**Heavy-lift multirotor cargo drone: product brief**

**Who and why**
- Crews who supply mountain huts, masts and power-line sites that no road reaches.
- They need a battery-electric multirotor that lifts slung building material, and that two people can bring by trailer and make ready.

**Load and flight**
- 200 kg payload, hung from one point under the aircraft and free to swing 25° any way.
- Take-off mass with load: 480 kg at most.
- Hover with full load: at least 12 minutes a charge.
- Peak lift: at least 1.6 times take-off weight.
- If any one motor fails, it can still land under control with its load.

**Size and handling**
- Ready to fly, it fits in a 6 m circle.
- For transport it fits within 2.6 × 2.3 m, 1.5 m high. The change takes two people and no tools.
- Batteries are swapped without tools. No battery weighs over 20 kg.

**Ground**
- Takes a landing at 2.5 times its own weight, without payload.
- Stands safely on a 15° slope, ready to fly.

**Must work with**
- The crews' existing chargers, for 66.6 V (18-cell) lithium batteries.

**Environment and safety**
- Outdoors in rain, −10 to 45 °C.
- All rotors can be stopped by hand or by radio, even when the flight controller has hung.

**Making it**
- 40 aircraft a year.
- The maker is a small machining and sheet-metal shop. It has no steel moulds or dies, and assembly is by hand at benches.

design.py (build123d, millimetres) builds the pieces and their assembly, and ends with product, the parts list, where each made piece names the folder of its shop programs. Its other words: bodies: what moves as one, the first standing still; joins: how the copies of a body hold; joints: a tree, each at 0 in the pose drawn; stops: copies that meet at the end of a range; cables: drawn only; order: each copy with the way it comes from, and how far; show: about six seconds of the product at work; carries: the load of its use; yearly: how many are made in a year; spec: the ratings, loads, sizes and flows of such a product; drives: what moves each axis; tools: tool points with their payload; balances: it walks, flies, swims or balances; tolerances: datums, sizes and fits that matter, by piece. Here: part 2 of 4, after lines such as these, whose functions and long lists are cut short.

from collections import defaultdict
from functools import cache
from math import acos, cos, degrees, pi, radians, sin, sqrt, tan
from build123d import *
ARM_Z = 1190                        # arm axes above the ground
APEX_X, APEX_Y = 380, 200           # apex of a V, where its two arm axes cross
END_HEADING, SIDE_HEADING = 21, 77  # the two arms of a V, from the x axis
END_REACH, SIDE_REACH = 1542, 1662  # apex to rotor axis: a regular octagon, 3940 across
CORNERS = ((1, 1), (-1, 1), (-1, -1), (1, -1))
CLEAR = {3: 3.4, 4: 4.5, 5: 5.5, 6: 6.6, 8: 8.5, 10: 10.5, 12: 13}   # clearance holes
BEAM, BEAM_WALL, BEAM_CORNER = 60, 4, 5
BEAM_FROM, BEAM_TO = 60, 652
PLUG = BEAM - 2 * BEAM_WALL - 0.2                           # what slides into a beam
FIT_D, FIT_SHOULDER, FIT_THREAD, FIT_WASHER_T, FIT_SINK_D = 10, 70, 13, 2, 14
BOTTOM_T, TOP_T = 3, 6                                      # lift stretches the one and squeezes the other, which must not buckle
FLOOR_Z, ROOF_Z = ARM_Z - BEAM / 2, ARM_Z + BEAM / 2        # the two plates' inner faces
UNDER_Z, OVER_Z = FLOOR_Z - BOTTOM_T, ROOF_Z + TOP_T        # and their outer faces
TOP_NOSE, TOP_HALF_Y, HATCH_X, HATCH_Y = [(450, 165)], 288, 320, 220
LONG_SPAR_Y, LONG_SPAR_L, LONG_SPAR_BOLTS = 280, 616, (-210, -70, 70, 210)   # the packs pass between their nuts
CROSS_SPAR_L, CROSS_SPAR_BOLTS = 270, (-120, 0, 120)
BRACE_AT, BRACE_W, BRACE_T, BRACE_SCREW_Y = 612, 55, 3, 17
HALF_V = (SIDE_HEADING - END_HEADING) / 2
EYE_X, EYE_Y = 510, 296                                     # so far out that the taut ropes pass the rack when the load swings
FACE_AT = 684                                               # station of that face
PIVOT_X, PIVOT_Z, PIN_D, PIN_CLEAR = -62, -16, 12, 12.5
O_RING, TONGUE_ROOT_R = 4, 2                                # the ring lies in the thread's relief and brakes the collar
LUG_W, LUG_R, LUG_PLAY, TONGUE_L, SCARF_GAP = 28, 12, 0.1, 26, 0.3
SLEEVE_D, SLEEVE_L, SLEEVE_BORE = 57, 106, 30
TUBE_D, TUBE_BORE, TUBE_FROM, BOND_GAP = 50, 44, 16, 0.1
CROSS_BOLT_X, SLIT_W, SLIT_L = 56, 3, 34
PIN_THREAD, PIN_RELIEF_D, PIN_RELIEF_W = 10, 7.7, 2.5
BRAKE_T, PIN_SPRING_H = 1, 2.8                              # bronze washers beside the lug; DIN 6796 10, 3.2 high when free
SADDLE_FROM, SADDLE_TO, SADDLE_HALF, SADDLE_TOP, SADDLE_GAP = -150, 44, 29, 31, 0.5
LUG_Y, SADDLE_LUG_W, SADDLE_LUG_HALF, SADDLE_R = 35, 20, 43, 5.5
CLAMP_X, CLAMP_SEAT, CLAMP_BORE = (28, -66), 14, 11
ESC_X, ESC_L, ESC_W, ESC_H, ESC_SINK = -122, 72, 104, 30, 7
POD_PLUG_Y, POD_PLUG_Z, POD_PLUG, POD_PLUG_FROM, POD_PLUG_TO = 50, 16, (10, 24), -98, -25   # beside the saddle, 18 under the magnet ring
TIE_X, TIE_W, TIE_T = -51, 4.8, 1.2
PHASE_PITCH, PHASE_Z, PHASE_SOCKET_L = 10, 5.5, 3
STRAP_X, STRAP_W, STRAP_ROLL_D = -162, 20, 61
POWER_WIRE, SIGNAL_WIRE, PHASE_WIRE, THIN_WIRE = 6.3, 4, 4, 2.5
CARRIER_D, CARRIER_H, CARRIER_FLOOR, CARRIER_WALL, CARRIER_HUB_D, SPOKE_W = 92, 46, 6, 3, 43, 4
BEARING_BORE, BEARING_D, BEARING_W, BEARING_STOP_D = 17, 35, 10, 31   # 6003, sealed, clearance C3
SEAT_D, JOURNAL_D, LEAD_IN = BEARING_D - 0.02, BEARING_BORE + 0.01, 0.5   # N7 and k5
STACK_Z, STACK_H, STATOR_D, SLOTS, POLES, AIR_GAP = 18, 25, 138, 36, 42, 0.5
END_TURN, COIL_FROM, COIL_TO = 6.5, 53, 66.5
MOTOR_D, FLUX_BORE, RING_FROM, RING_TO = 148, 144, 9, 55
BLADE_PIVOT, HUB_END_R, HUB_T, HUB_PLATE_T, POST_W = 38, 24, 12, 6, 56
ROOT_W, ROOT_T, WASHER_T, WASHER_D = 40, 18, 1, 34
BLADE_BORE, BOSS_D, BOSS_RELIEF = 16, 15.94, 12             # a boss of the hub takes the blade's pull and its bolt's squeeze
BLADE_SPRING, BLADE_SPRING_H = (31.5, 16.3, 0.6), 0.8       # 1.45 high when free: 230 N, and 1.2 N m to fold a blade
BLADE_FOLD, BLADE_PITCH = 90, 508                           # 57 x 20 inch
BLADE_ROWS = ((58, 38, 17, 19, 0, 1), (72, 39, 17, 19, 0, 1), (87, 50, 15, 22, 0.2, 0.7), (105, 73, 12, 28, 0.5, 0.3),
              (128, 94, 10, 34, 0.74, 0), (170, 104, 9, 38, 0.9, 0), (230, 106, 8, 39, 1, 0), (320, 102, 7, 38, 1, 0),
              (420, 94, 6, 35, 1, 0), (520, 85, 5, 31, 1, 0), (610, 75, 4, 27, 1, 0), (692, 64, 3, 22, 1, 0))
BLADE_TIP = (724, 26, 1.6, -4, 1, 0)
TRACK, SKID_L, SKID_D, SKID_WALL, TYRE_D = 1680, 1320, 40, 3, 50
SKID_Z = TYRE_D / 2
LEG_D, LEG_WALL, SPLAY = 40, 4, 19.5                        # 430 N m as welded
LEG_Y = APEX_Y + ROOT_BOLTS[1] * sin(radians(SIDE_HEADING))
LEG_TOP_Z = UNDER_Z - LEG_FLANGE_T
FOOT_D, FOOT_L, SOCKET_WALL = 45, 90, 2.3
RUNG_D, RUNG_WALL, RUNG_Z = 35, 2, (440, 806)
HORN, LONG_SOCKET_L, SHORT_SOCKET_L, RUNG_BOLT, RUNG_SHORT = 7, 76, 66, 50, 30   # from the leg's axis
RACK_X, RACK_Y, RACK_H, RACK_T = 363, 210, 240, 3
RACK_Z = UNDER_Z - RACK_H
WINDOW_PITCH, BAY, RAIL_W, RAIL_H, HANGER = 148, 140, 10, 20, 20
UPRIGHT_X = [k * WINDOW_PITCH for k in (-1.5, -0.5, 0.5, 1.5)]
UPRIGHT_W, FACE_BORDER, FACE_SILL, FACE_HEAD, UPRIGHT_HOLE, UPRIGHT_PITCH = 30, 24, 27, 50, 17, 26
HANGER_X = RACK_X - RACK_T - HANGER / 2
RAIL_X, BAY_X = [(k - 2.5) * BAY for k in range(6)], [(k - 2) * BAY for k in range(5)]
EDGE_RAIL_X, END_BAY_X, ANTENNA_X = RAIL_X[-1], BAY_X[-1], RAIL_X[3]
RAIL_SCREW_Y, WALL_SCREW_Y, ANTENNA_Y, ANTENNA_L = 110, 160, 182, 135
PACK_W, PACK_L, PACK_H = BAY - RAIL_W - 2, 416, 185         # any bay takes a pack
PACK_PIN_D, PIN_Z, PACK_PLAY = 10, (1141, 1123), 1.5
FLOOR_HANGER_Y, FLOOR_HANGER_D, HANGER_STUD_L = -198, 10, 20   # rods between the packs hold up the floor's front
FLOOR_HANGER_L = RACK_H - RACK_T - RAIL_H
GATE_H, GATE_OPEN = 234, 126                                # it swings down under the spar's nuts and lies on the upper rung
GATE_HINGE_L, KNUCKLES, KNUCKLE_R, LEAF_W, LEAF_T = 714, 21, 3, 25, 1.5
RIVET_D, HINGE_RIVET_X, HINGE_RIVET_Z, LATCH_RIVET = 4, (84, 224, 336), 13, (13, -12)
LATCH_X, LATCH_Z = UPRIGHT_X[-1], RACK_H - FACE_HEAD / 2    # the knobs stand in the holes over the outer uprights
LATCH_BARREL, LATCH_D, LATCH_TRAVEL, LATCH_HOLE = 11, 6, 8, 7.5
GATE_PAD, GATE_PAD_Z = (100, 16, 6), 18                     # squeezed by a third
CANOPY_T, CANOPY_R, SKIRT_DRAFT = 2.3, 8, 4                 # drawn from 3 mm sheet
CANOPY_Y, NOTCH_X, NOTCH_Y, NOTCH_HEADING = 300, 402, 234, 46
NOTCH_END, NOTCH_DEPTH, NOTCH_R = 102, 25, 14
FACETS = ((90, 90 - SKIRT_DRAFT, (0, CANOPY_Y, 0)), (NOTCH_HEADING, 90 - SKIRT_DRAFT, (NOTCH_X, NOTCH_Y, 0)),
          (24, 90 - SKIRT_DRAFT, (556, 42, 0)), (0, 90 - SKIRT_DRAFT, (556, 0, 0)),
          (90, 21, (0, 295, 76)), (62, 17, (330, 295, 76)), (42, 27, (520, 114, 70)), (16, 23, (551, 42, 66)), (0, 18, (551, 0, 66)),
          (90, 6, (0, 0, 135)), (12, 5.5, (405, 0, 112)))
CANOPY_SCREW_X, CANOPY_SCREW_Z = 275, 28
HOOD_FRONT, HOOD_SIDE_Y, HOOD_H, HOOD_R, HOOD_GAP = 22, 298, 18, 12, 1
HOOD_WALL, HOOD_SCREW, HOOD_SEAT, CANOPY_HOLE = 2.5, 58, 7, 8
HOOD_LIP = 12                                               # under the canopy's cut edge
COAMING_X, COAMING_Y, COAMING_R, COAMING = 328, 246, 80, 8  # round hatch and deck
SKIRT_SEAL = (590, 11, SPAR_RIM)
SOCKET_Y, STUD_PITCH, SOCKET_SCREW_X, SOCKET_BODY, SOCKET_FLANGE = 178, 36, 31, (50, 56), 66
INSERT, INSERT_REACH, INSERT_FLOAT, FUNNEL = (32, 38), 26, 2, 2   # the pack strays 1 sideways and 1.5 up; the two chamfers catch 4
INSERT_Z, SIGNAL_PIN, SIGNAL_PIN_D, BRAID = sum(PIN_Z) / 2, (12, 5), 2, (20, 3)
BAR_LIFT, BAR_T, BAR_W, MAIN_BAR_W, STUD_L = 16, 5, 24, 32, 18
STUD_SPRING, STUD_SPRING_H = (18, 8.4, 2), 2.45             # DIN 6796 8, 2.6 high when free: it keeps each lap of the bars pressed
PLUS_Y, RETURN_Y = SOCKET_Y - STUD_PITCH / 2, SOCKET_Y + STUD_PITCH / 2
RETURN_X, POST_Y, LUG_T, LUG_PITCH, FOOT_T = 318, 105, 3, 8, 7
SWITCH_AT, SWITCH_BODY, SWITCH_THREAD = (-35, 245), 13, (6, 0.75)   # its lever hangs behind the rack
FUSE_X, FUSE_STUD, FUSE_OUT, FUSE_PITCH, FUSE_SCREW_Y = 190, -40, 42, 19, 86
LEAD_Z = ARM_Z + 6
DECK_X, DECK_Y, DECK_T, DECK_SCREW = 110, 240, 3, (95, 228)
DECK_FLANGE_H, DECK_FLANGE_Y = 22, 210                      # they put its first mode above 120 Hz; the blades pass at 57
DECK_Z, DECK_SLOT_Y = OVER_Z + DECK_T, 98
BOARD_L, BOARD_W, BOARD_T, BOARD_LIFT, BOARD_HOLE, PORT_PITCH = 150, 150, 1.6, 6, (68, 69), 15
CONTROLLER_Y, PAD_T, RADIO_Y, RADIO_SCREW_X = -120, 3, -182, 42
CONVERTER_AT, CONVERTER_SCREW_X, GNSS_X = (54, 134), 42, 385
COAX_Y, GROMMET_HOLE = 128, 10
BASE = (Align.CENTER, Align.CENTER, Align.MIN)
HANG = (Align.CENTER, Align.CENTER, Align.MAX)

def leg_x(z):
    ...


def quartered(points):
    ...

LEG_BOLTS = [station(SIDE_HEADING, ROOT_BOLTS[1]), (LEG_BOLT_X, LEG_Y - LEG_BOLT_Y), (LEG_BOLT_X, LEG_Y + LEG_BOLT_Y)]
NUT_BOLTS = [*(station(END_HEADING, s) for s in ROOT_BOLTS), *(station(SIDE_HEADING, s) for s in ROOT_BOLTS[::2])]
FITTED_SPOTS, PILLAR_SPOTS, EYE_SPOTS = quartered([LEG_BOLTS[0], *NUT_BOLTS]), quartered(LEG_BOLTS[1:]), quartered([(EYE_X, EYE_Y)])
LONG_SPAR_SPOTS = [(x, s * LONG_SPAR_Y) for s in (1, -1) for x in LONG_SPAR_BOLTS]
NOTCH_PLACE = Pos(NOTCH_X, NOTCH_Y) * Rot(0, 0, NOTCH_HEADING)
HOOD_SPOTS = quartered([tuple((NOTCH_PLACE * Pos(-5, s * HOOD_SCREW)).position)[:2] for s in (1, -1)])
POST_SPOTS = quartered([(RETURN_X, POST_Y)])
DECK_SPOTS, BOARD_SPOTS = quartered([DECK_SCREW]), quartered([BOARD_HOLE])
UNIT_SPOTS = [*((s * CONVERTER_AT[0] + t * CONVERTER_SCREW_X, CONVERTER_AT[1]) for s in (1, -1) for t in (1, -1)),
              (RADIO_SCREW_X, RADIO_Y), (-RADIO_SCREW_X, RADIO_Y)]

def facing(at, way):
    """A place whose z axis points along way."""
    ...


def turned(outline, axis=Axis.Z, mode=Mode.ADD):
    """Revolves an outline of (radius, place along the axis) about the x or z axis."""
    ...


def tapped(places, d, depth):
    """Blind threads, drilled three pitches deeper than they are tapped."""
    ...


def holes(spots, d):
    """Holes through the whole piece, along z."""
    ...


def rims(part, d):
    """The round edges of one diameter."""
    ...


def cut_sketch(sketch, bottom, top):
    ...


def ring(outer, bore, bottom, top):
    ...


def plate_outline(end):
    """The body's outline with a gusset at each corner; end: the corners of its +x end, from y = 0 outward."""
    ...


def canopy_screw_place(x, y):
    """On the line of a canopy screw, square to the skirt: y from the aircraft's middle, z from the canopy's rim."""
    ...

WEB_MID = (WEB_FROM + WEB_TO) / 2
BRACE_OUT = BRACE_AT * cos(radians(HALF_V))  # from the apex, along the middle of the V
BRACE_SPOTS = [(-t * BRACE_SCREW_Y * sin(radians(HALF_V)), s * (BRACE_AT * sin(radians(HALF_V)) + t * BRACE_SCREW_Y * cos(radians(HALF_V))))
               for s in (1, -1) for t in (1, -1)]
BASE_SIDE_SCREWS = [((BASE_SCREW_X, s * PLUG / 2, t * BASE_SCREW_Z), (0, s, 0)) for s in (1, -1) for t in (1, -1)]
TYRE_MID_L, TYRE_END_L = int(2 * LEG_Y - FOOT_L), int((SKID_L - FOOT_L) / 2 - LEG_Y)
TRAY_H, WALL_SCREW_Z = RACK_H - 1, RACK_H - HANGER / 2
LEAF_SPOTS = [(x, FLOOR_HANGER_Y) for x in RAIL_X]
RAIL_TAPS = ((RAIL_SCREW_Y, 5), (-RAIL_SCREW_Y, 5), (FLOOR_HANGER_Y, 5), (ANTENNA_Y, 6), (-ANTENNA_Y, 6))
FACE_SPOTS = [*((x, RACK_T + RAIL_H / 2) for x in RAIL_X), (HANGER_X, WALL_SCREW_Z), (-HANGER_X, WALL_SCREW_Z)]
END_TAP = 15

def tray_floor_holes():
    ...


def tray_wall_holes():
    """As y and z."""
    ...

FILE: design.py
@cache
def make_rack_tray():
    with BuildPart() as part:
        with BuildSketch(Plane.XZ) as section:
            inner = RACK_X - RACK_T
            Polygon((RACK_X, 0), (RACK_X, TRAY_H), (inner, TRAY_H), (inner, RACK_T), (-inner, RACK_T), (-inner, TRAY_H),
                    (-RACK_X, TRAY_H), (-RACK_X, 0), align=None)
            fillet(section.vertices().group_by(Axis.Y)[1], RACK_T)
            fillet(section.vertices().group_by(Axis.Y)[0], 2 * RACK_T)
        extrude(amount=RACK_Y, both=True)
        cut_sketch(tray_floor_holes(), 0, RACK_T)
        extrude(Plane.YZ * tray_wall_holes(), RACK_X, both=True, mode=Mode.SUBTRACT)
    return part.part


def rack_wall(bottom, top, spots, d):
    """The back wall or the gate, with holes for its fasteners; y is its height."""
    edges = [FACE_BORDER - RACK_X, *(x + s * UPRIGHT_W / 2 for x in UPRIGHT_X for s in (-1, 1)), RACK_X - FACE_BORDER]
    high = RACK_H - FACE_SILL - FACE_HEAD
    with BuildPart() as part:
        with BuildSketch():
            with Locations((0, (bottom + top) / 2)):
                RectangleRounded(2 * RACK_X, top - bottom, 2 * RACK_T)
            for a, b in zip(edges[::2], edges[1::2]):
                with Locations(((a + b) / 2, FACE_SILL + high / 2)):
                    RectangleRounded(b - a, high, 8, mode=Mode.SUBTRACT)
            with Locations(*[(x, FACE_SILL + high / 2) for x in UPRIGHT_X]):
                with GridLocations(0, UPRIGHT_PITCH, 1, 6):
                    Circle(UPRIGHT_HOLE / 2, mode=Mode.SUBTRACT)
            with Locations(*[(x, LATCH_Z) for x in UPRIGHT_X]):
                Circle(UPRIGHT_HOLE / 2, mode=Mode.SUBTRACT)
        extrude(amount=RACK_T)
        holes(spots, d)
    return part.part


@cache
def make_rack_face():
    return rack_wall(0, TRAY_H, FACE_SPOTS, CLEAR[5])


HINGE_RIVETS = [(s * x, HINGE_RIVET_Z) for x in HINGE_RIVET_X for s in (1, -1)]
LATCH_RIVETS = [(s * LATCH_X + t * LATCH_RIVET[0], LATCH_Z + LATCH_RIVET[1]) for s in (1, -1) for t in (1, -1)]
RIVET_HOLE = RIVET_D + 0.1


@cache
def make_gate():
    return rack_wall(0.5, GATE_H, HINGE_RIVETS + LATCH_RIVETS, RIVET_HOLE)


RAIL_END = ((0, RACK_Y, 0), (0, 1, 0))


@cache
def make_floor_rail():
    with BuildPart() as part:
        Box(RAIL_W, 2 * RACK_Y, RAIL_H)
        for y, d in RAIL_TAPS:
            holes([(0, y)], d)
        tapped([facing(*RAIL_END)], 5, END_TAP)
    return part.part


@cache
def make_hanger_rail():
    with BuildPart() as part:
        Box(HANGER, 2 * RACK_Y, HANGER)
        holes([(0, y) for y in CROSS_SPAR_BOLTS], 6)
        holes([facing((0, s * WALL_SCREW_Y, 0), (1, 0, 0)) for s in (1, -1)], 5)
        tapped([facing(*RAIL_END)], 5, END_TAP)
    return part.part


@cache
def make_floor_hanger():
    with BuildPart() as part:
        Cylinder(FLOOR_HANGER_D / 2, FLOOR_HANGER_L)
        tapped([facing((0, 0, s * FLOOR_HANGER_L / 2), (0, 0, s)) for s in (1, -1)], 5, END_TAP)
    return part.part


# ================================================================ Canopy
@cache
def canopy_body(inset, below=0):
    """The faceted dome with round creases, inset from the outer skin and running so far below the rim."""
    with BuildPart() as core:
        Box(1400, 800, 400)
        for heading, slope, (x, y, z) in FACETS:
            way = Vector(cos(radians(heading)) * sin(radians(slope)), sin(radians(heading)) * sin(radians(slope)), cos(radians(slope)))
            for sx, sy in CORNERS[::2] if heading in (0, 90) else CORNERS:
                normal = Vector(sx * way.X, sy * way.Y, way.Z)
                split(bisect_by=Plane(Vector(sx * x, sy * y, z) - normal * CANOPY_R, z_dir=normal), keep=Keep.BOTTOM)
        offset(amount=CANOPY_R - inset, kind=Kind.ARC)
        split(bisect_by=Plane.XY.offset(-below), keep=Keep.TOP)
    return core.part


@cache
def canopy_notches(inset=0):
    """The four corners, cut away for the beams."""
    with BuildSketch() as notches:
        with Locations(NOTCH_PLACE * Pos(inset - NOTCH_DEPTH, inset - NOTCH_END)):
            RectangleRounded(80, 250, NOTCH_R - inset, align=Align.MIN)
        mirror(about=Plane.XZ)
        mirror(about=Plane.YZ)
    return notches.sketch


CANOPY_SCREWS = [Rot(0, 0, turn) * canopy_screw_place(s * CANOPY_SCREW_X, CANOPY_Y - CANOPY_SCREW_Z * tan(radians(SKIRT_DRAFT)))
                 for turn in (0, 180) for s in (1, -1)]


@cache
def make_canopy():
    with BuildPart() as part:
        add(canopy_body(0))
        add(canopy_body(CANOPY_T, 10), mode=Mode.SUBTRACT)
        cut_sketch(canopy_notches(), -1, 200)
        with Locations(*CANOPY_SCREWS):
            Hole(CANOPY_HOLE / 2, 2 * CANOPY_T)  # oversize, so that the shell can grow in the sun
    return part.part


@cache
def hood_body(inset):
    a, front, end = radians(NOTCH_HEADING), HOOD_FRONT - inset, HOOD_GAP + inset - NOTCH_END
    side = [(x, (HOOD_SIDE_Y - inset - NOTCH_Y - x * sin(a)) / cos(a)) for x in (front, -2 * NOTCH_DEPTH)]
    with BuildPart() as part:
        with BuildSketch(Plane(NOTCH_PLACE)) as outline:
            Polygon((-2 * NOTCH_DEPTH, end), (front, end), *side, align=None)
            fillet(outline.vertices(), HOOD_R + 1 - inset)
        extrude(amount=OVER_Z - UNDER_Z + HOOD_H - inset)
        fillet(part.edges().group_by(Axis.Z)[-1], HOOD_R - inset)
        extrude(canopy_notches(HOOD_GAP + inset), 200, dir=(0, 0, 1), mode=Mode.INTERSECT)
    return part.part


@cache
def hood_lip():
    """It follows the canopy's roof from below, and leads what runs through the seam out to the skirt."""
    with BuildPart() as part:
        add(canopy_body(CANOPY_T + HOOD_GAP))
        with Locations((0, 0, OVER_Z - UNDER_Z)):
            Box(600, 400, 100, align=Align.MIN, mode=Mode.INTERSECT)
        extrude(canopy_notches(-HOOD_LIP), 200, dir=(0, 0, 1), mode=Mode.INTERSECT)
        add(canopy_body(CANOPY_T + HOOD_GAP + HOOD_WALL), mode=Mode.SUBTRACT)
        cut_sketch(canopy_notches(HOOD_GAP + 1), 0, 200)
    return part.part


@cache
def make_left_hood():
    """Fills a notch of the canopy: it sits on the top plate, and its two cheeks reach down beside the beams."""
    deck = OVER_Z - UNDER_Z
    with BuildPart() as part:
        add(hood_body(0))
        add(hood_body(HOOD_WALL), mode=Mode.SUBTRACT)
        split(bisect_by=Plane.XY.offset(BOTTOM_T + 0.5), keep=Keep.TOP)
        with BuildSketch() as plate:
            add(Face(plate_outline(TOP_NOSE).face().outer_wire()))
            offset(amount=0.5)
        cut_sketch(plate.sketch, 0, deck)
        add(hood_lip())
        with Locations(*[(*spot, deck) for spot in HOOD_SPOTS[:2]]):
            Cylinder(7, HOOD_H - 1, align=BASE)
        with Locations(*[(*spot, deck + HOOD_H) for spot in HOOD_SPOTS[:2]]):
            CounterBoreHole(CLEAR[4] / 2, 4.5, HOOD_H - HOOD_SEAT)
    return part.part


@cache
def make_right_hood():
    with BuildPart() as part:
        add(make_left_hood())
        mirror(about=Plane.YZ, mode=Mode.REPLACE)
    return part.part


# ================================================================ Bus bars, deck and hub board
def bus_bar(corners, studs):
    """Tinned, then insulated with epoxy powder but for the seats of its studs."""
    with BuildPart() as part:
        with BuildSketch() as outline:
            Polygon(*corners, align=None)
            fillet(outline.vertices(), 5)
        extrude(amount=BAR_T)
        holes(studs, 9)
    return part.part


FEED_X = FUSE_X + FUSE_STUD
PLUS_STUDS = [*((x, PLUS_Y) for x in BAY_X), (FEED_X, 0), (-FEED_X, 0)]
RETURN_STUDS = [(x, RETURN_Y) for x in BAY_X]


@cache
def make_plus_bar():
    end, h, leg = END_BAY_X + BAR_W / 2, BAR_W / 2, MAIN_BAR_W / 2
    side = [(FEED_X - leg, PLUS_Y - h), (FEED_X - leg, -leg), (FEED_X + leg, -leg), (FEED_X + leg, PLUS_Y - h), (end, PLUS_Y - h), (end, PLUS_Y + h)]
    return bus_bar(side + [(-x, y) for x, y in reversed(side)], PLUS_STUDS)


@cache
def make_return_bar():
    h, leg = BAR_W / 2, MAIN_BAR_W / 2
    side = [(RETURN_X - leg, RETURN_Y - h), (RETURN_X - leg, -POST_Y - BAR_W), (RETURN_X + leg, -POST_Y - BAR_W), (RETURN_X + leg, RETURN_Y + h)]
    return bus_bar(side + [(-x, y) for x, y in reversed(side)], RETURN_STUDS + POST_SPOTS)


@cache
def deck_top():
    with BuildSketch() as top:
        RectangleRounded(2 * DECK_X, 2 * DECK_Y, 12)
        RectangleRounded(BOARD_L - 40, BOARD_W - 40, 12, mode=Mode.SUBTRACT)
        with Locations((0, DECK_SLOT_Y)):
            RectangleRounded(32, 28, 6, mode=Mode.SUBTRACT)
        with Locations(*DECK_SPOTS, *UNIT_SPOTS):
            Circle(CLEAR[4] / 2, mode=Mode.SUBTRACT)
    return top.sketch


@cache
def make_avionics_deck():
    """A channel, whose flanges hang into the hatch."""
    inner, outer, low = DECK_X + DECK_T, DECK_X + 2 * DECK_T, DECK_T - DECK_FLANGE_H
    with BuildPart() as part:
        with BuildSketch(Plane.XZ) as flange:
            Polygon((DECK_X - 1, 0), (inner, 0), (inner, low), (outer, low), (outer, DECK_T), (DECK_X - 1, DECK_T), align=None)
            fillet(flange.vertices().sort_by_distance((inner, 0))[0], DECK_T)
            fillet(flange.vertices().sort_by_distance((outer, DECK_T))[0], 2 * DECK_T)
            mirror(about=Plane.YZ)
        extrude(amount=DECK_FLANGE_Y, both=True)
        extrude(deck_top(), DECK_T)
        holes(BOARD_SPOTS, 3)
    return part.part


@cache
def make_hub_board():
    with BuildPart() as part:
        with BuildSketch():
            Rectangle(BOARD_L, BOARD_W)
        extrude(amount=BOARD_T)
        holes(BOARD_SPOTS, 3.2)
    return part.part


# ================================================================ Bought: propulsion
def blade_section(row, hand):
    """A cambered section across the blade, set at its helix angle; near the root it fills out to a rounded bar."""
    radius, chord, thick, ahead, share, full = row
    angle = share * Vector(2 * pi * radius, BLADE_PITCH).get_angle(Vector(1, 0))
    points = []
    for k in range(12):
        t = 2 * pi * k / 12
        back = (1 - cos(t)) / 2
        foil = sin(t) * (1.12 - 0.75 * back) * 0.62 * thick + 0.14 * chord * back * (1 - back)
        bar = thick / 2 * round(abs(sin(t)), 6) ** 0.6 * (1 if k < 6 else -1)
        y, z = ahead - chord * back, full * bar + (1 - full) * foil
        points.append((radius - BLADE_PIVOT, hand * (y * cos(radians(angle)) - z * sin(radians(angle))), y * sin(radians(angle)) + z * cos(radians(angle))))
    return Wire([Edge.make_spline(skin, parameters=list(range(7))) for skin in (points[:7], points[6:] + points[:1])])


def blade(hand):
    """About its pivot, along x; hand 1 lifts when it turns anticlockwise."""
    with BuildPart() as part:
        with BuildSketch():
            Circle(ROOT_W / 2 - 0.5)
            with Locations((14, 0)):
                Rectangle(28, ROOT_W)
        extrude(amount=ROOT_T / 2, both=True)
        add(Solid.make_loft([blade_section(row, hand) for row in BLADE_ROWS]))
        add(Solid.make_loft([blade_section(row, hand) for row in (BLADE_ROWS[-1], BLADE_TIP)]))
        Hole(BLADE_BORE / 2)
    return part.part


@cache
def make_blade_ccw():
    return blade(1)


@cache
def make_blade_cw():
    return blade(-1)


@cache
def make_blade_washer():
    return ring(WASHER_D, BLADE_BORE + 0.2, 0, WASHER_T)


def disc_spring(outer, bore, thick, high):
    """As pressed: it stands on its outer rim."""
    r, rim = bore / 2, outer / 2
    with BuildPart() as part:
        turned([(r, high - thick), (rim - 1, 0), (rim, 0), (rim, thick), (r + 2, high), (r, high)])
    return part.part


@cache
def make_blade_spring():
    return disc_spring(*BLADE_SPRING, BLADE_SPRING_H)


@cache
def make_pin_spring():
    return disc_spring(23, CLEAR[PIN_THREAD], 2.5, PIN_SPRING_H)


@cache
def make_stud_spring():
    return disc_spring(*STUD_SPRING, STUD_SPRING_H)


@cache
def make_brake_washer():
    return ring(2 * LUG_R, PIN_D + 0.2, 0, BRAKE_T)


@cache
def make_blade_strap():
    """For carriage it is unrolled and drawn round the four folded blades, which ties both rotors to the tube; here it is rolled up for flight."""
    return ring(STRAP_ROLL_D, TUBE_D, -STRAP_W, 0)


@cache
def make_wound_stator():
    """Thirty-six teeth, each with its coil."""
    with BuildPart() as part:
        with BuildSketch(Plane.XY.offset(STACK_Z)):
            Circle(STATOR_D / 2)
            Circle(CARRIER_D / 2 + 0.02, mode=Mode.SUBTRACT)
            with PolarLocations(STATOR_D / 2, SLOTS, 180 / SLOTS):
                Rectangle(4, 2.4, mode=Mode.SUBTRACT)
        extrude(amount=STACK_H)
        chamfer(rims(part, CARRIER_D + 0.04), LEAD_IN)
        with BuildSketch(Plane.XY.offset(STACK_Z - END_TURN)):
            with PolarLocations((COIL_FROM + COIL_TO) / 2, SLOTS):
                Rectangle(COIL_TO - COIL_FROM, 8.4)
        extrude(amount=STACK_H + 2 * END_TURN)
    return part.part


@cache
def make_magnet_ring():
    """A steel flux ring with forty-two magnets."""
    inner = STATOR_D / 2 + AIR_GAP
    with BuildPart() as part:
        add(ring(MOTOR_D, FLUX_BORE, RING_FROM, RING_TO))
        chamfer(rims(part, FLUX_BORE), LEAD_IN)
        with BuildSketch(Plane.XY.offset(STACK_Z)):
            with PolarLocations(inner + 1.5, POLES):
                Rectangle(3, 9)
        extrude(amount=STACK_H)
    return part.part


@cache
def make_bearing_inner_ring():
    with BuildPart() as part:
        add(ring(22.8, BEARING_BORE, 0, BEARING_W))
        chamfer(rims(part, BEARING_BORE), 0.3)
    return part.part


@cache
def make_bearing_outer_ring():
    with BuildPart() as part:
        turned([(11.5, 0.3), (15, 0.3), (15, 0), (BEARING_D / 2, 0), (BEARING_D / 2, BEARING_W), (15, BEARING_W),
                (15, BEARING_W - 0.3), (11.5, BEARING_W - 0.3)])
        chamfer(rims(part, BEARING_D), 0.3)
    return part.part


@cache
def make_speed_controller():
    """Potted in a finned case. Its three phase sockets face +x, and so does the socket of its supply, which hangs beside the saddle."""
    with BuildPart() as part:
        with BuildSketch():
            RectangleRounded(ESC_L, ESC_W, 4)
        extrude(amount=ESC_H)
        chamfer(part.edges().group_by(Axis.Z)[-1], 2.5)
        with Locations((0, 0, ESC_H)):
            with GridLocations(0, 7, 1, 8):
                Box(ESC_L, 4, 14, mode=Mode.SUBTRACT)
        with BuildSketch(Plane.XY.offset(9)):  # the seam of its lid
            Rectangle(2 * ESC_L, 2 * ESC_W)
            RectangleRounded(ESC_L - 1.6, ESC_W - 1.6, 3.2, mode=Mode.SUBTRACT)
        extrude(amount=1, mode=Mode.SUBTRACT)
        with Locations((0, LUG_Y, ESC_H), (0, -LUG_Y, ESC_H)):
            CounterBoreHole(CLEAR[5] / 2, 5, ESC_SINK)
        with Locations(*[facing((ESC_L / 2, k * PHASE_PITCH, PHASE_Z), (1, 0, 0)) for k in (-1, 0, 1)]):
            Cylinder(PHASE_WIRE / 2 + 1, PHASE_SOCKET_L, align=BASE)
        with Locations((POD_PLUG_FROM - ESC_X, POD_PLUG_Y, POD_PLUG_Z - SADDLE_TOP + 1)):
            Box(20, POD_PLUG[0] + 4, POD_PLUG[1] + 8)
        add(make_controller_plug(), mode=Mode.SUBTRACT)
    return part.part


@cache
def make_controller_plug():
    """Supply and signal in one moulding, with a long boot; one corner is cut off as a key."""
    with BuildPart() as part:
        with BuildSketch(Plane.YZ.offset(POD_PLUG_FROM - ESC_X)) as section:
            with Locations((POD_PLUG_Y, POD_PLUG_Z - SADDLE_TOP)):
                Rectangle(*POD_PLUG)
            chamfer(section.vertices().sort_by_distance((0, 0))[0], 2)
        extrude(amount=POD_PLUG_TO - POD_PLUG_FROM)
    return part.part


@cache
def make_pod_tie():
    """Round both saddles and both plugs."""
    y, half = POD_PLUG_Y + POD_PLUG[0] / 2, POD_PLUG[1] / 2
    side = [(SADDLE_HALF + 1, -SADDLE_TOP), (y, POD_PLUG_Z - half), (y, POD_PLUG_Z + half), (SADDLE_HALF + 1, SADDLE_TOP)]
    corners = side + [(-a, -b) for a, b in side]
    with BuildPart() as part:
        with BuildSketch(Plane.YZ):
            Polygon(*corners, align=None)
            offset(amount=TIE_T)
            Polygon(*corners, align=None, mode=Mode.SUBTRACT)
        extrude(amount=TIE_W / 2, both=True)
        with Locations((0, y + 2.5, POD_PLUG_Z)):
            Box(8, 5, 8)
    return part.part


def arm_tube(reach):
    """From the sleeve's floor to the pod's end."""
    length = reach + SADDLE_TO - FACE_AT - TUBE_FROM
    with BuildPart() as part:
        turned([(TUBE_BORE / 2, 0), (TUBE_D / 2 - LEAD_IN, 0), (TUBE_D / 2, LEAD_IN), (TUBE_D / 2, length), (TUBE_BORE / 2, length)], Axis.X)
        holes([facing((CROSS_BOLT_X - TUBE_FROM, 0, 0), (0, 1, 0))], CLEAR[5])
        holes([(length - SADDLE_TO + CLAMP_X[1], 0)], 5.2)
    return part.part


@cache
def make_end_arm_tube():
    return arm_tube(END_REACH)


@cache
def make_side_arm_tube():
    return arm_tube(SIDE_REACH)


# ================================================================ Bought: electrics
def studs(spots):
    with Locations(*[(*spot, BAR_LIFT) for spot in spots]):
        Cylinder(4, STUD_L, align=BASE)


@cache
def make_battery_pack():
    """It slides in between two rails as far as the back wall; its handle and plug keep it down under the bottom plate.
    The plug's shroud finds the socket's insert before the pins do."""
    plug_y, high, floor = SOCKET_Y - SOCKET_BODY[1] / 2 - PACK_PLAY, RACK_H - RACK_T - PACK_H - PACK_PLAY, RACK_Z + RACK_T
    face = Plane.XZ.offset(-plug_y) * Pos(0, INSERT_Z - floor)
    with BuildPart() as part:
        with BuildSketch(Plane.XZ.offset(-RACK_Y)):
            with Locations((0, PACK_H / 2)):
                RectangleRounded(PACK_W, PACK_H, 6)
        extrude(amount=PACK_L)
        with Locations((0, plug_y + INSERT_REACH, PACK_H)):
            Box(44, 50 + INSERT_REACH, high, align=(Align.CENTER, Align.MAX, Align.MIN))
        with Locations(face):
            Box(INSERT[0] + 0.4, INSERT[1] + 0.4, INSERT_REACH, align=HANG, mode=Mode.SUBTRACT)
        mouth = part.faces().filter_by(Plane.XZ).sort_by(Axis.Y)[-2]
        chamfer(mouth.inner_wires()[0].edges(), FUNNEL)
        with Locations(*[facing((0, plug_y, z - floor), (0, 1, 0)) for z in PIN_Z]):
            Cylinder(PACK_PIN_D / 2, 21, align=BASE)
        chamfer(rims(part, PACK_PIN_D).group_by(Axis.Y)[-1], 1.5)
        with Locations(face):
            with Locations(*quartered([SIGNAL_PIN])):  # CAN pair, its ground, and the pin that tells the pack it is home
                Cylinder(SIGNAL_PIN_D / 2, 12, align=HANG)
        with BuildSketch(Plane.XZ.offset(RACK_Y - 30)):  # handle
            with Locations((0, PACK_H)):
                RectangleRounded(112, 2 * high, 12)
                RectangleRounded(92, 2 * high - 24, 6, mode=Mode.SUBTRACT)
        extrude(amount=16)
        with Locations(facing((0, RACK_Y - PACK_L, PACK_H - 35), (0, -1, 0))):  # power key, behind a window of the gate
            Cylinder(11, 2, align=BASE)
    return part.part


@cache
def make_gate_pad():
    with BuildPart() as part:
        Box(*GATE_PAD, align=HANG)
    return part.part


def gate_hinge_leaf(plane, knuckles, play):
    """About the pin, along x; the leaf points along the plane's first axis."""
    pitch, corner = GATE_HINGE_L / KNUCKLES, (Align.MAX, Align.MAX)
    with BuildPart() as part:
        with BuildSketch(plane):
            with Locations((LEAF_W, KNUCKLE_R)):
                Rectangle(LEAF_W - KNUCKLE_R - 0.2, LEAF_T, align=corner)
        extrude(amount=GATE_HINGE_L / 2, both=True)
        with BuildSketch(*[Pos((2 * k + 1 - knuckles) * pitch, 0) * plane.location for k in range(knuckles)]):
            Circle(KNUCKLE_R)
            with Locations((2 * KNUCKLE_R, KNUCKLE_R)):
                Rectangle(2 * KNUCKLE_R, LEAF_T, align=corner)
            Circle(KNUCKLE_R - LEAF_T + play, mode=Mode.SUBTRACT)
        extrude(amount=pitch / 2 - 0.1, both=True)
    return part.part


GATE_AXIS = Vector(0, -RACK_Y - RACK_T - KNUCKLE_R, RACK_Z - KNUCKLE_R)


@cache
def make_fixed_leaf():
    with BuildPart() as part:
        add(gate_hinge_leaf(Plane.YZ, KNUCKLES // 2 + 1, -0.1))
        Cylinder(KNUCKLE_R - LEAF_T, GATE_HINGE_L, rotation=(0, 90, 0))
        holes([(x, y - GATE_AXIS.Y) for x, y in LEAF_SPOTS], CLEAR[5])
    return part.part


@cache
def make_moving_leaf():
    with BuildPart() as part:
        add(gate_hinge_leaf(Plane.ZY, KNUCKLES // 2, 0.05))
        holes([facing((x, 0, z + KNUCKLE_R), (0, 1, 0)) for x, z in HINGE_RIVETS], RIVET_HOLE)
    return part.part


LATCH_STEM_D, LATCH_TOP = 5, GATE_H - LATCH_Z - 1


@cache
def make_latch_case():
    """About the middle of its knob's travel, on the gate's inner face; y points into the rack."""
    front = (Align.CENTER, Align.MIN, Align.CENTER)
    with BuildPart() as part:
        Box(2 * LATCH_RIVET[0] + 10, LEAF_T, 2 * LATCH_TOP, align=front)
        Box(LATCH_BARREL, LATCH_BARREL, 2 * LATCH_TOP, align=front)
        with Locations((0, LATCH_BARREL / 2, LATCH_TOP)):
            Hole(LATCH_D / 2 + 0.05, 2 * LATCH_TOP - 1.5)
        Box(LATCH_STEM_D + 0.2, LATCH_BARREL / 2, LATCH_STEM_D + LATCH_TRAVEL, align=front, mode=Mode.SUBTRACT)
        holes([facing((s * LATCH_RIVET[0], 0, LATCH_RIVET[1]), (0, 1, 0)) for s in (1, -1)], RIVET_HOLE)
    return part.part

@cache
def make_latch_bolt():
    """Its spring shoots it up through the bottom plate; the tip rides under the plate as the gate shuts."""
    r, tip = LATCH_D / 2, RACK_H - LATCH_Z + BOTTOM_T + 2
    with BuildPart() as part:
        with Locations((0, LATCH_BARREL / 2, -2)):
            Cylinder(r, tip + 2, align=BASE)
        fillet(part.edges().sort_by(Axis.Z)[-1], 1.5)
        with Locations(facing((0, LATCH_BARREL / 2, LATCH_TRAVEL / 2), (0, -1, 0))):
            Cylinder(LATCH_STEM_D / 2, 12, align=BASE)
            with Locations((0, 0, 12)):
                Cylinder(6, 8, align=BASE)
    return part.part


def socket_contact(stud_y, pin_z):
    """A sleeve for the pack's pin, out of a finger's reach in the insert; a slack braid joins it to the bus bar's stud."""
    (wide, thick), z = BRAID, pin_z - FLOOR_Z
    mouth, tail, r = 4 - SOCKET_BODY[1] / 2, max(stud_y - thick / 2, 8), PACK_PIN_D / 2 + 2
    with BuildPart() as part:
        with Locations(facing((0, mouth, z), (0, -1, 0))):
            Cylinder(r, tail - mouth, align=HANG)
            Hole(PACK_PIN_D / 2, 18)
        with Locations((0, tail + thick, FOOT_T)):
            Box(wide, thick, FOOT_T + r - z, align=(Align.CENTER, Align.MAX, Align.MAX))
            Box(wide, tail + thick - stud_y + 4, thick, align=(Align.CENTER, Align.MAX, Align.MAX))
        with Locations((0, stud_y, FOOT_T)):
            Cylinder(4, BAR_LIFT + STUD_L - FOOT_T, align=BASE)
        with Locations((0, stud_y, BAR_LIFT)):
            Cylinder(9, 4, align=HANG)
    return part.part


@cache
def make_plus_contact():
    return socket_contact(-STUD_PITCH / 2, PIN_Z[0])


@cache
def make_return_contact():
    return socket_contact(STUD_PITCH / 2, PIN_Z[1])


INSERT_FACE = Plane.XZ.offset(SOCKET_BODY[1] / 2) * Pos(0, INSERT_Z - FLOOR_Z)


@cache
def make_socket_insert():
    """It floats in the socket's housing, so the rack and not the pins holds the pack."""
    with BuildPart() as part:
        with Locations(INSERT_FACE):
            Box(*INSERT, INSERT_REACH + 6, align=HANG)
        chamfer(part.faces().sort_by(Axis.Y)[0].edges(), FUNNEL)
        add([make_plus_contact(), make_return_contact()], mode=Mode.SUBTRACT)
        with Locations(INSERT_FACE):
            with Locations(*[(0, z - INSERT_Z) for z in PIN_Z]):
                CounterSinkHole(PACK_PIN_D / 2 + 0.25, PACK_PIN_D / 2 + 1.25, 22, 90)
            with Locations(*quartered([SIGNAL_PIN])):
                Hole(SIGNAL_PIN_D / 2, 14)
    return part.part


CAN_PORT = (SOCKET_SCREW_X + 6, 7 - SOCKET_FLANGE / 2, 6)


@cache
def make_battery_socket():
    """The housing: its flange has a CAN socket at each end, wired to the insert's signal contacts."""
    wide, high = (size + 2 * INSERT_FLOAT for size in INSERT)
    back, low = SOCKET_BODY[1] - INSERT_REACH, INSERT_Z - FLOOR_Z - high / 2
    with BuildPart() as part:
        with BuildSketch():
            with Locations((0, (SOCKET_BODY[1] - back) / 2)):
                RectangleRounded(SOCKET_BODY[0], back, 3)
        extrude(amount=low - 2)
        Box(2 * CAN_PORT[0], SOCKET_FLANGE, FOOT_T, align=BASE)
        Box(SOCKET_BODY[0], SOCKET_FLANGE, BAR_LIFT, align=BASE)
        with Locations((0, CAN_PORT[1])):
            Box(2 * CAN_PORT[0], 14, 2 * CAN_PORT[2], align=BASE)
        with Locations(INSERT_FACE):
            Box(wide, high, SOCKET_BODY[1] - 3, align=HANG, mode=Mode.SUBTRACT)
        with Locations((0, STUD_PITCH / 2 + 7, FOOT_T + 3)):  # room for the braids
            Box(BRAID[0] + 2 * INSERT_FLOAT, STUD_PITCH / 2 + 3, FOOT_T + 3 - low, align=(Align.CENTER, Align.MAX, Align.MAX), mode=Mode.SUBTRACT)
            Box(BRAID[0] + 2 * INSERT_FLOAT, STUD_PITCH + 14, FOOT_T + 1, align=(Align.CENTER, Align.MAX, Align.MAX), mode=Mode.SUBTRACT)
        add([make_plus_contact(), make_return_contact()], mode=Mode.SUBTRACT)
        holes([(SOCKET_SCREW_X, 0), (-SOCKET_SCREW_X, 0)], CLEAR[4])
    return part.part


FUSE_H, SMALL_FUSE = LEAD_Z - FLOOR_Z + 6, (24, 14, 6)


@cache
def make_fuse_block():
    """One feed stud, eight covered fuses whose terminals face +x, and a small one on top for a converter."""
    with BuildPart() as part:
        Box(24, 2 * FUSE_SCREW_Y + 14, FOOT_T, align=BASE)
        with Locations((-5, 0)):
            Box(2 * FUSE_OUT + 10, 8 * FUSE_PITCH, BAR_LIFT, align=BASE)
        with Locations(((FUSE_OUT - 18) / 2, 0)):
            with GridLocations(0, FUSE_PITCH, 1, 8):
                Box(FUSE_OUT + 18, FUSE_PITCH - 4, FUSE_H, align=BASE)
        with Locations((0, 0, FUSE_H)):
            Box(*SMALL_FUSE, align=BASE)
        studs([(FUSE_STUD, 0)])
        holes([(0, FUSE_SCREW_Y), (0, -FUSE_SCREW_Y)], CLEAR[4])
    return part.part


@cache
def make_stud_cap():
    """It grips the nut, and its skirt covers the spring washer."""
    skirt, step = STUD_SPRING[0] / 2 + 0.2, STUD_SPRING_H + 0.2
    with BuildPart() as part:
        turned([(7.2, step), (skirt, step), (skirt, 0), (skirt + 1.5, 0), (9, 14), (7.5, 15.5), (0, 15.5), (0, 14), (7.2, 14)])
    return part.part


@cache
def make_safety_switch():
    """Its lever is locked in the flight position, and is pulled out to be thrown"""
    with BuildPart() as part:
        Box(SWITCH_BODY, SWITCH_BODY, SWITCH_BODY, align=BASE)
        turned([(0, 0), (SWITCH_THREAD[0] / 2, 0), (SWITCH_THREAD[0] / 2, -9), (1.5, -9), (1.5, -12), (2.4, -13), (2.4, -23), (0, -24)])
    return part.part


@cache
def make_insulator_post():
    with BuildPart() as part:
        with BuildSketch():
            RegularPolygon(11, 6, major_radius=False)
        extrude(amount=BAR_LIFT)
        Cylinder(2.5, 10, align=HANG)
        Cylinder(4, BAR_LIFT + STUD_L + LUG_T, align=BASE)
    return part.part


@cache
def make_return_lug():
    """Four return wires enter its +y face in ferrules, each under a screw of its own, so that one arm comes off alone."""
    with BuildPart() as part:
        Box(MAIN_BAR_W, 24, LUG_T, align=BASE)
        with Locations((0, 19)):
            Box(MAIN_BAR_W + 2, 14, 21, align=BASE)
            with GridLocations(LUG_PITCH, 0, 4, 1):
                Cylinder(3, 23, align=BASE)
        Hole(CLEAR[8] / 2)
    return part.part


def cased_unit(length, width, height, screw_x=None):
    with BuildPart() as part:
        with BuildSketch():
            RectangleRounded(length, width, 4)
        extrude(amount=height)
        chamfer(part.edges().group_by(Axis.Z)[-1], 1.5)
        if screw_x:
            Box(2 * screw_x + 12, 16, FOOT_T, align=BASE)
            holes([(screw_x, 0), (-screw_x, 0)], CLEAR[4])
    return part.part


CONVERTER, RADIO, CONTROLLER = (70, 44, 20), (70, 40, 18), (95, 44, 30)


@cache
def make_converter():
    return cased_unit(*CONVERTER, CONVERTER_SCREW_X)


@cache
def make_radio():
    return cased_unit(*RADIO, RADIO_SCREW_X)


@cache
def make_flight_controller():
    return cased_unit(*CONTROLLER)


@cache
def make_damping_pad():
    with BuildPart() as part:
        Box(*CONTROLLER[:2], PAD_T, align=BASE)
    return part.part


@cache
def make_satellite_antenna():
    with BuildPart() as part:
        turned([(0, 0), (25, 0), (25, 12), (19, 18), (0, 18)])
    return part.part


@cache
def make_rod_antenna():
    with BuildPart() as part:
        turned([(0, RACK_T + RAIL_H), (3, RACK_T + RAIL_H), (3, 0), (7, 0), (7, -18), (4.5, -24), (4, 2 - ANTENNA_L), (2, -ANTENNA_L), (0, -ANTENNA_L)])
    return part.part


@cache
def make_coax_grommet():
    r = GROMMET_HOLE / 2
    with BuildPart() as part:
        turned([(3, -1.5), (r, -1.5), (r, BOTTOM_T), (r + 1.5, BOTTOM_T), (r + 1.5, BOTTOM_T + 1.5), (3, BOTTOM_T + 1.5)])
    return part.part


@cache
def make_board_spacer():
    with BuildPart() as part:
        with BuildSketch():
            RegularPolygon(2.75, 6, major_radius=False)
        extrude(amount=BOARD_LIFT)
        Cylinder(1.5, 5, align=HANG)
        with Locations((0, 0, BOARD_LIFT)):
            Hole(1.5, 5.4)
    return part.part


CANOPY_GAP = 8.3  # between the long spar and the skirt


@cache
def make_canopy_buffer():
    return ring(16, 5.2, 0, CANOPY_GAP)


@cache
def make_canopy_washer():
    return ring(15, 5.3, 0, 1.2)


@cache
def make_skirt_seal():
    """On a long spar's lower rim; the canopy's skirt presses it."""
    with BuildPart() as part:
        Box(*SKIRT_SEAL, align=(Align.CENTER, Align.MIN, Align.MIN))
        fillet(part.edges().filter_by(Axis.X).group_by(Axis.Y)[-1], 3)
    return part.part


@cache
def make_hatch_coaming():
    """Water on the top plate can't pass it."""
    with BuildPart() as part:
        with BuildSketch():
            RectangleRounded(2 * (COAMING_X + COAMING), 2 * (COAMING_Y + COAMING), COAMING_R + COAMING)
            RectangleRounded(2 * COAMING_X, 2 * COAMING_Y, COAMING_R, mode=Mode.SUBTRACT)
        extrude(amount=COAMING)
    return part.part


# ================================================================ Bought: sling
EYE_R, EYE_WIRE, EYE_DROP, EYE_FOOT, EYE_THREAD = 21, 12, 26, 30, 11   # DIN 582 M12
LINK_L, LINK_R, LINK_WIRE = 36, 13, 8                       # centres of a link's two ends, their radius, its wire
ROPE_D, ROPE_EYE_R, ROPE_SAG, KNOT_Z = 8, 11, 120, 218
HOOK_Z, HOOK_L, HOOK_R, HOOK_WIRE = 194, 90, (13, 20), 10   # 10 mm wire, 100 long: top of its wire's middle, length, radii of its ends


@cache
def make_sling_eye():
    with BuildPart() as part:
        with Locations((0, 0, -EYE_DROP)):
            Torus(EYE_R, EYE_WIRE / 2, rotation=(90, 0, 0))
        split(bisect_by=Plane.XY, keep=Keep.BOTTOM)
        Cone(EYE_FOOT / 2 - 4, EYE_FOOT / 2, EYE_THREAD, align=HANG)
        Hole(6, EYE_DROP)
    return part.part


def snap_link(length, top_r, bottom_r, wire):
    """A closed loop of wire in the xz plane, hanging from the origin."""
    span = length - top_r - bottom_r
    lean = degrees(acos((bottom_r - top_r) / span))
    right = [(r * sin(radians(lean)), z + r * cos(radians(lean))) for r, z in ((top_r, -top_r), (bottom_r, bottom_r - length))]
    left = [(-x, z) for x, z in right]
    with BuildPart() as part:
        with BuildLine(Plane.XZ) as path:
            ThreePointArc(left[0], (0, 0), right[0])
            Line(*right)
            ThreePointArc(right[1], (0, -length), left[1])
            Line(left[1], left[0])
        with BuildSketch(Plane(path.wire() @ 0, z_dir=path.wire() % 0)):
            Circle(wire / 2)
        sweep(path=path.wire())
    return part.part


@cache
def make_sling_link():
    return snap_link(LINK_L + 2 * LINK_R, LINK_R, LINK_R, LINK_WIRE)


@cache
def make_cargo_hook():
    top, bottom = Vector(HOOK_R[0], 0, -HOOK_R[0]), Vector(HOOK_R[1], 0, HOOK_R[1] - HOOK_L)
    with BuildPart() as part:
        add(snap_link(HOOK_L, *HOOK_R, HOOK_WIRE))
        with Locations(facing((top + bottom) / 2, top - bottom)):  # the gate's screwed sleeve
            Cylinder(HOOK_WIRE / 2 + 2.5, 26)
    return part.part


def eye_place(sx, sy):
    """Its ring lies in the upright plane of its rope, which pulls 33 degrees off the bolt's axis."""
    return Plane((sx * EYE_X, sy * EYE_Y, UNDER_Z), x_dir=(sx * EYE_X, sy * EYE_Y, 0), z_dir=(0, 0, 1)).location


def sling_line(sx, sy):
    """In an eye's wire where its link bears, with z up the rope and y level."""
    middle = Vector(sx * EYE_X, sy * EYE_Y, UNDER_Z - EYE_DROP)
    up = (middle - Vector(0, 0, KNOT_Z)).normalized()
    return Plane(middle - up * EYE_R, x_dir=Vector(-sy * EYE_Y, sx * EYE_X, 0).cross(up), z_dir=up).location


LINK_FROM = -(EYE_WIRE + LINK_WIRE) / 2 - 0.05
ROPE_EYE_AT = LINK_FROM + LINK_L + 2 * LINK_R - (LINK_WIRE + ROPE_D) / 2 - 0.05 + ROPE_EYE_R


@cache
def make_rope_sling():
    """Four legs from a whipped knot, with a spliced eye at each end."""
    with BuildPart() as part:
        with Locations((0, 0, KNOT_Z)):
            Sphere(14)
        with Locations((0, 0, HOOK_Z + 14 - (HOOK_WIRE + ROPE_D) / 2 - 0.05)):
            Torus(14, ROPE_D / 2, rotation=(90, 0, 0))
        for corner in CORNERS:
            line = sling_line(*corner)
            with Locations(line * Pos(0, 0, -ROPE_EYE_AT)):
                Torus(ROPE_EYE_R, ROPE_D / 2, rotation=(90, 0, 0))
            top = (line * Pos(0, 0, -ROPE_EYE_AT - ROPE_EYE_R - 1)).position
            foot = Vector(0, 0, KNOT_Z) + Vector(6 * corner[0], 5 * corner[1], 6)
            leg = Edge.make_three_point_arc(top, (top + foot) / 2 - Vector(0, 0, ROPE_SAG), foot)
            add(Solid.sweep(Face(Wire.make_circle(ROPE_D / 2 - 0.5, Plane(top, z_dir=leg % 0))), Wire([leg])))
    return part.part


# ================================================================ Bought: fasteners
def screw(d, length, head, key, socket_depth):
    """head: its outline from the bearing face's rim to the top's."""
    top = head[-1][1]
    with BuildPart() as part:
        turned([(0, -length), (d / 2 - 0.5, -length), (d / 2, 0.5 - length), (d / 2, 0), *head, (0, top)])
        if key:
            with BuildSketch(Plane.XY.offset(top)) as socket:
                RegularPolygon(key / 2, 6, major_radius=False)
            extrude(socket.sketch, -socket_depth, mode=Mode.SUBTRACT)
    return part.part


@cache
def cap_screw(d, length):  # ISO 4762
    r, key = {4: (3.5, 3), 5: (4.25, 4), 6: (5, 5), 8: (6.5, 6), 12: (9, 10)}[d]
    return screw(d, length, [(r, 0), (r, 0.9 * d), (0.9 * r, d)], key, 0.55 * d)


@cache
def button_screw(d, length):  # ISO 7380
    r, key = {3: (2.85, 2), 4: (3.8, 2.5), 5: (4.75, 3), 6: (5.25, 4), 8: (7, 5)}[d]
    h = 0.55 * d
    return screw(d, length, [(r, 0), (r, 0.15 * h), (0.88 * r, 0.45 * h), (0.68 * r, 0.78 * h), (0.46 * r, h)], key, 0.6 * h)


@cache
def make_fitted_bolt():  # ISO 7379
    with BuildPart() as part:
        add(screw(FIT_D - 0.03, FIT_SHOULDER, [(8, 0), (8, 6.2), (7.2, 7)], 5, 4.2))
        Cylinder(4, FIT_SHOULDER + FIT_THREAD, align=HANG)
    return part.part


@cache
def make_fitted_bolt_washer():  # ISO 7089: it passes over the shoulder's end
    return ring(2 * FIT_D, CLEAR[FIT_D], 0, FIT_WASHER_T)


@cache
def make_hanger_stud():
    with BuildPart() as part:
        Cylinder(2.5, HANGER_STUD_L, align=HANG)
    return part.part


@cache
def make_gate_rivet():
    grip = RACK_T + LEAF_T
    with BuildPart() as part:
        with Locations((0, 0, -1.35)):
            Sphere(3.75)
        split(bisect_by=Plane.XY, keep=Keep.TOP)
        Cylinder(RIVET_D / 2, grip / 2, align=HANG)
        mirror(about=Plane.XY.offset(-grip / 2))
    return part.part


@cache
def make_switch_nut():  # ISO 4035
    with BuildPart() as part:
        with BuildSketch():
            RegularPolygon(5, 6, major_radius=False)
        extrude(amount=3)
        Hole(SWITCH_THREAD[0] / 2)
    return part.part


@cache
def lock_nut(d):  # ISO 10511
    flats, body, height = {4: (7, 3.2, 5), 5: (8, 4.7, 6.2), 6: (10, 5.2, 7), 8: (13, 6.8, 9.2), 10: (16, 8.4, 11.4)}[d]
    with BuildPart() as part:
        with BuildSketch():
            RegularPolygon(flats / 2, 6, major_radius=False)
        extrude(amount=body)
        with Locations((0, 0, body)):
            Cone(0.47 * flats, 0.4 * flats, height - body, align=BASE)
        Hole(d / 2)
    return part.part


@cache
def make_collar_o_ring():
    with BuildPart() as part:
        Torus((SLEEVE_D + O_RING) / 2, O_RING / 2)
    return part.part


# ================================================================ Where each copy lies, in the order of assembly
PLACES, BODIES = defaultdict(list), defaultdict(list, frame=[])
ORDER, JOINS, JOINTS, STOPS, DRIVES, CABLES = [], [], [], [], [], []
X, Y, Z = Vector(1, 0, 0), Vector(0, 1, 0), Vector(0, 0, 1)
ACROSS = Plane.YZ.location


def point(place, x=0, y=0, z=0):
    return [round(v, 3) for v in (place * Pos(x, y, z)).position]


def way(place, direction):
    return [round(v, 6) + 0 for v in (place * Pos(direction)).position - place.position]


def copy(piece, place, body="frame"):
    PLACES[piece].append(place)
    BODIES[body].append(f"{piece}-{len(PLACES[piece])}")
    return BODIES[body][-1]


def fit(steps, piece, places, travel, body="frame", side=Z):
    """Copies of a piece, each brought in from its own side; those that come the same way share a step."""
    names, by_way = [], defaultdict(list)
    for place in places:
        names.append(copy(piece, place, body))
        by_way[tuple(way(place, side))].append(names[-1])
    steps += [{"put": some, "from": list(direction), "travel": travel} for direction, some in by_way.items()]
    return names


def fit_one(steps, piece, place, travel, body="frame", side=Z):
    return fit(steps, piece, [place], travel, body, side)[0]


def fit_unit(steps, pieces, place, travel, bodies=None, side=Z):
    """The parts of one bought unit go in together."""
    names = [copy(piece, place, body) for piece, body in zip(pieces, bodies or ["frame"] * len(pieces))]
    steps.append({"put": names, "from": way(place, side), "travel": travel})
    return names


def fit_group(steps, name, own_steps, direction, travel):
    steps += [{"group": name, "steps": own_steps}, {"put": ["@" + name], "from": list(direction), "travel": travel}]


def at_height(spots, z, flip=False):
    return [Pos(x, y, z) * Rot(180 * flip, 0, 0) for x, y in spots]


def cross_bolts(steps, bolt, nut, places, d, body="frame"):
    """Through round tubes of diameter d, along z of each place. They work as pins: the lock nuts are only snug."""
    bolts = fit(steps, bolt, [p * Pos(0, 0, d / 2) for p in places], 70, body)
    fit(steps, nut, [p * Pos(0, 0, -d / 2) * Rot(180, 0, 0) for p in places], 16, body)
    return bolts


def leg_place(sx, sy):
    return Pos(sx * TRACK / 2, sy * LEG_Y, SKID_Z) * Rot(0, 0, 90 - 90 * sx) * Rot(0, -SPLAY, 0)


def side_rung_place(sx, sy, y, z):
    """x points from the leg on side sy to the other one, y inboard, z along the leg."""
    leg_way = Vector(way(leg_place(sx, sy), Z))
    return Plane((sx * leg_x(z), y, z), x_dir=(0, -sy, 0), z_dir=leg_way * -sx * sy).location


def weld_leg(sx, sy):
    """TIG welded in a jig."""
    steps, place = [], leg_place(sx, sy)
    leg = fit_one(steps, "Leg", place, 10)
    parts = [fit_one(steps, "Foot sleeve", place * Rot(0, 0, 90), 60, side=-Z),
             fit_one(steps, "Leg flange", Pos(sx * leg_x(LEG_TOP_Z), sy * LEG_Y, LEG_TOP_Z) * Rot(0, 0, 90 - 90 * sx), 30),
             *fit(steps, "Long socket", [Pos(sx * leg_x(z), sy * LEG_Y, z) * Rot(0, 0, 90 + 90 * sx) for z in RUNG_Z], 50, side=X),
             *fit(steps, "Short socket", [side_rung_place(sx, sy, sy * LEG_Y, z) for z in RUNG_Z], 50, side=X)]
    JOINS.extend([part, leg, "weld"] for part in parts)
    return steps


def build_side_frame(sx):
    steps, middle = [], leg_place(sx, 0) * Rot(0, 0, 90)
    rearward = X * sx  # of the skid's own axes
    fit_group(steps, f"leg {sx:+} rear", weld_leg(sx, 1), Z, 10)
    skid = fit_one(steps, "Skid", middle, 420, side=-rearward)
    sleeves = fit(steps, "Middle skid sleeve", [middle], 1000, side=-rearward)
    fit(steps, "Red side rung" if sx < 0 else "Side rung", [side_rung_place(sx, 1, 0, z) for z in RUNG_Z], 60, side=X)
    fit_group(steps, f"leg {sx:+} front", weld_leg(sx, -1), -Y, 420)
    ends = [middle * Rot(0, 0, turn) * Pos((SKID_L - TYRE_END_L) / 2, 0) for turn in (0, 180)]
    sleeves += fit(steps, "End skid sleeve", ends, 300, side=X)
    JOINS.extend([sleeve, skid, "glue"] for sleeve in sleeves)
    cross_bolts(steps, "Skid bolt", "Lock nut M5", [leg_place(sx, sy) * Rot(0, 90, 0) for sy in (1, -1)], FOOT_D)
    cross_bolts(steps, "Rung bolt", "Lock nut M5", [side_rung_place(sx, sy, sy * LEG_Y, z) * Pos(RUNG_BOLT, 0) * Rot(90, 0, 0)
                                                    for sy in (1, -1) for z in RUNG_Z], LEG_D)
    return steps


def build_landing_gear():
    fit_group(ORDER, "left side frame", build_side_frame(-1), Z, 10)
    for piece, z in zip(("Lower rung", "Upper rung"), RUNG_Z):
        fit(ORDER, piece, [Pos(0, sy * LEG_Y, z) for sy in (1, -1)], 70, side=X)
    fit_group(ORDER, "right side frame", build_side_frame(1), X, 100)
    cross_bolts(ORDER, "Rung bolt", "Lock nut M5", [facing((sx * (leg_x(z) - RUNG_BOLT), sy * LEG_Y, z), (0, sy, 0))
                                                    for sx, sy in CORNERS for z in RUNG_Z], LEG_D)


class Arm:
    """One of the eight arms, counted anticlockwise from +x."""

    def __init__(self, number):
        self.number, self.name = number, f"arm {number}"
        self.sx, self.sy = CORNERS[(number - 1) // 2]
        self.on_end = number % 4 < 2
        a = radians(END_HEADING if self.on_end else SIDE_HEADING)
        self.heading = Vector(self.sx * cos(a), self.sy * sin(a)).get_signed_angle(X)
        self.root = Pos(self.sx * APEX_X, self.sy * APEX_Y, ARM_Z) * Rot(0, 0, self.heading)
        self.reach = END_REACH if self.on_end else SIDE_REACH
        self.hinge, self.pod = self.root * Pos(FACE_AT, 0), self.root * Pos(self.reach, 0)
        self.hand = -1 if number % 2 else 1  # of the upper rotor: 1 is anticlockwise
        self.stowed = {}


ARMS = [Arm(n) for n in range(1, 9)]


def build_beam(arm):
    steps = []
    arm.beam = fit_one(steps, "Beam", arm.root, 10)
    JOINS.append([fit_one(steps, "Root web", arm.root * Pos(WEB_MID, 0), 180, side=-X), arm.beam, "glue"])
    JOINS.append([fit_one(steps, "Beam grommet", arm.root * Pos(BEAM_FROM, 0) * ACROSS, 20, side=-Z), arm.beam, "press"])
    arm.base = fit_one(steps, "Hinge base", arm.hinge, 110, side=X)
    fit(steps, "Base screw, thread lock", [arm.hinge * facing(Vector(at) + Vector(out) * (BEAM - PLUG) / 2, out) for at, out in BASE_SIDE_SCREWS], 25)
    return steps


def build_centre_frame():
    """Built upside down: the bolts stand in the top plate, and each spar, pillar and beam is held as soon as it slides over them."""
    steps = []
    fit(steps, "Top plate", [Pos(0, 0, ROOF_Z)], 10)
    fit(steps, "Frame bolt", at_height(quartered(NUT_BOLTS), OVER_Z), 100)
    fit(steps, "Eye bolt", at_height(EYE_SPOTS, OVER_Z), 100)
    fit(steps, "Spar bolt", at_height(LONG_SPAR_SPOTS, OVER_Z), 100)
    fit(steps, "Long spar", [Rot(0, 0, turn) * Pos(0, LONG_SPAR_Y, ARM_Z) for turn in (0, 180)], 100, side=-Z)
    fit(steps, "Eye pillar", at_height(EYE_SPOTS, ARM_Z), 100, side=-Z)
    for arm in ARMS:
        fit_group(steps, f"beam {arm.number}", build_beam(arm), -Z, 100)
    fit_group(steps, "power bay", build_power_bay(), -Z, 100)
    fit(steps, "Frame washer", at_height(quartered(NUT_BOLTS), UNDER_Z, True), 25)
    fit(steps, "Lock nut M8", at_height(quartered(NUT_BOLTS), UNDER_Z - FIT_WASHER_T, True), 25)
    fit(steps, "Lock nut M6", at_height(LONG_SPAR_SPOTS, UNDER_Z, True), 25)
    for corner in CORNERS:
        link = sling_line(*corner) * Pos(0, 0, -LINK_FROM) * Rot(0, 0, 90)
        steps.append({"put": [copy("Sling eye, thread lock", eye_place(*corner)), copy("Sling link", link)], "from": [0, 0, -1], "travel": 20})
    middle = Vector(cos(radians(END_HEADING + HALF_V)), sin(radians(END_HEADING + HALF_V)))
    vees = [Pos(sx * APEX_X, sy * APEX_Y, ROOF_Z) * Rot(0, 0, Vector(sx * middle.X, sy * middle.Y).get_signed_angle(X)) for sx, sy in CORNERS]
    braces = [vee * Pos(BRACE_OUT, 0) for vee in vees]
    fit(steps, "Brace", braces, 40)
    fit(steps, "Brace screw, thread lock", [brace * Pos(*spot, BRACE_T) for brace in braces for spot in BRACE_SPOTS], 30)
    fit_group(ORDER, "centre frame", steps, Z, 120)

    fit(ORDER, "Leg root bolt, thread lock", at_height(quartered(LEG_BOLTS[:1]), OVER_Z), 100)
    for spot in LEG_BOLTS[1:]:
        for vee, at in zip(vees, quartered([spot])):
            fit(ORDER, "Pillar", [Location((*at, ARM_Z), vee.orientation)], 160, side=X)
            fit(ORDER, "Leg bolt, thread lock", [Pos(*at, OVER_Z)], 100)
    fit(ORDER, "Cross spar", [Rot(0, 0, turn) * Pos(HANGER_X, 0, ARM_Z) * Rot(0, 0, 90) for turn in (0, 180)], 220, side=-Y)
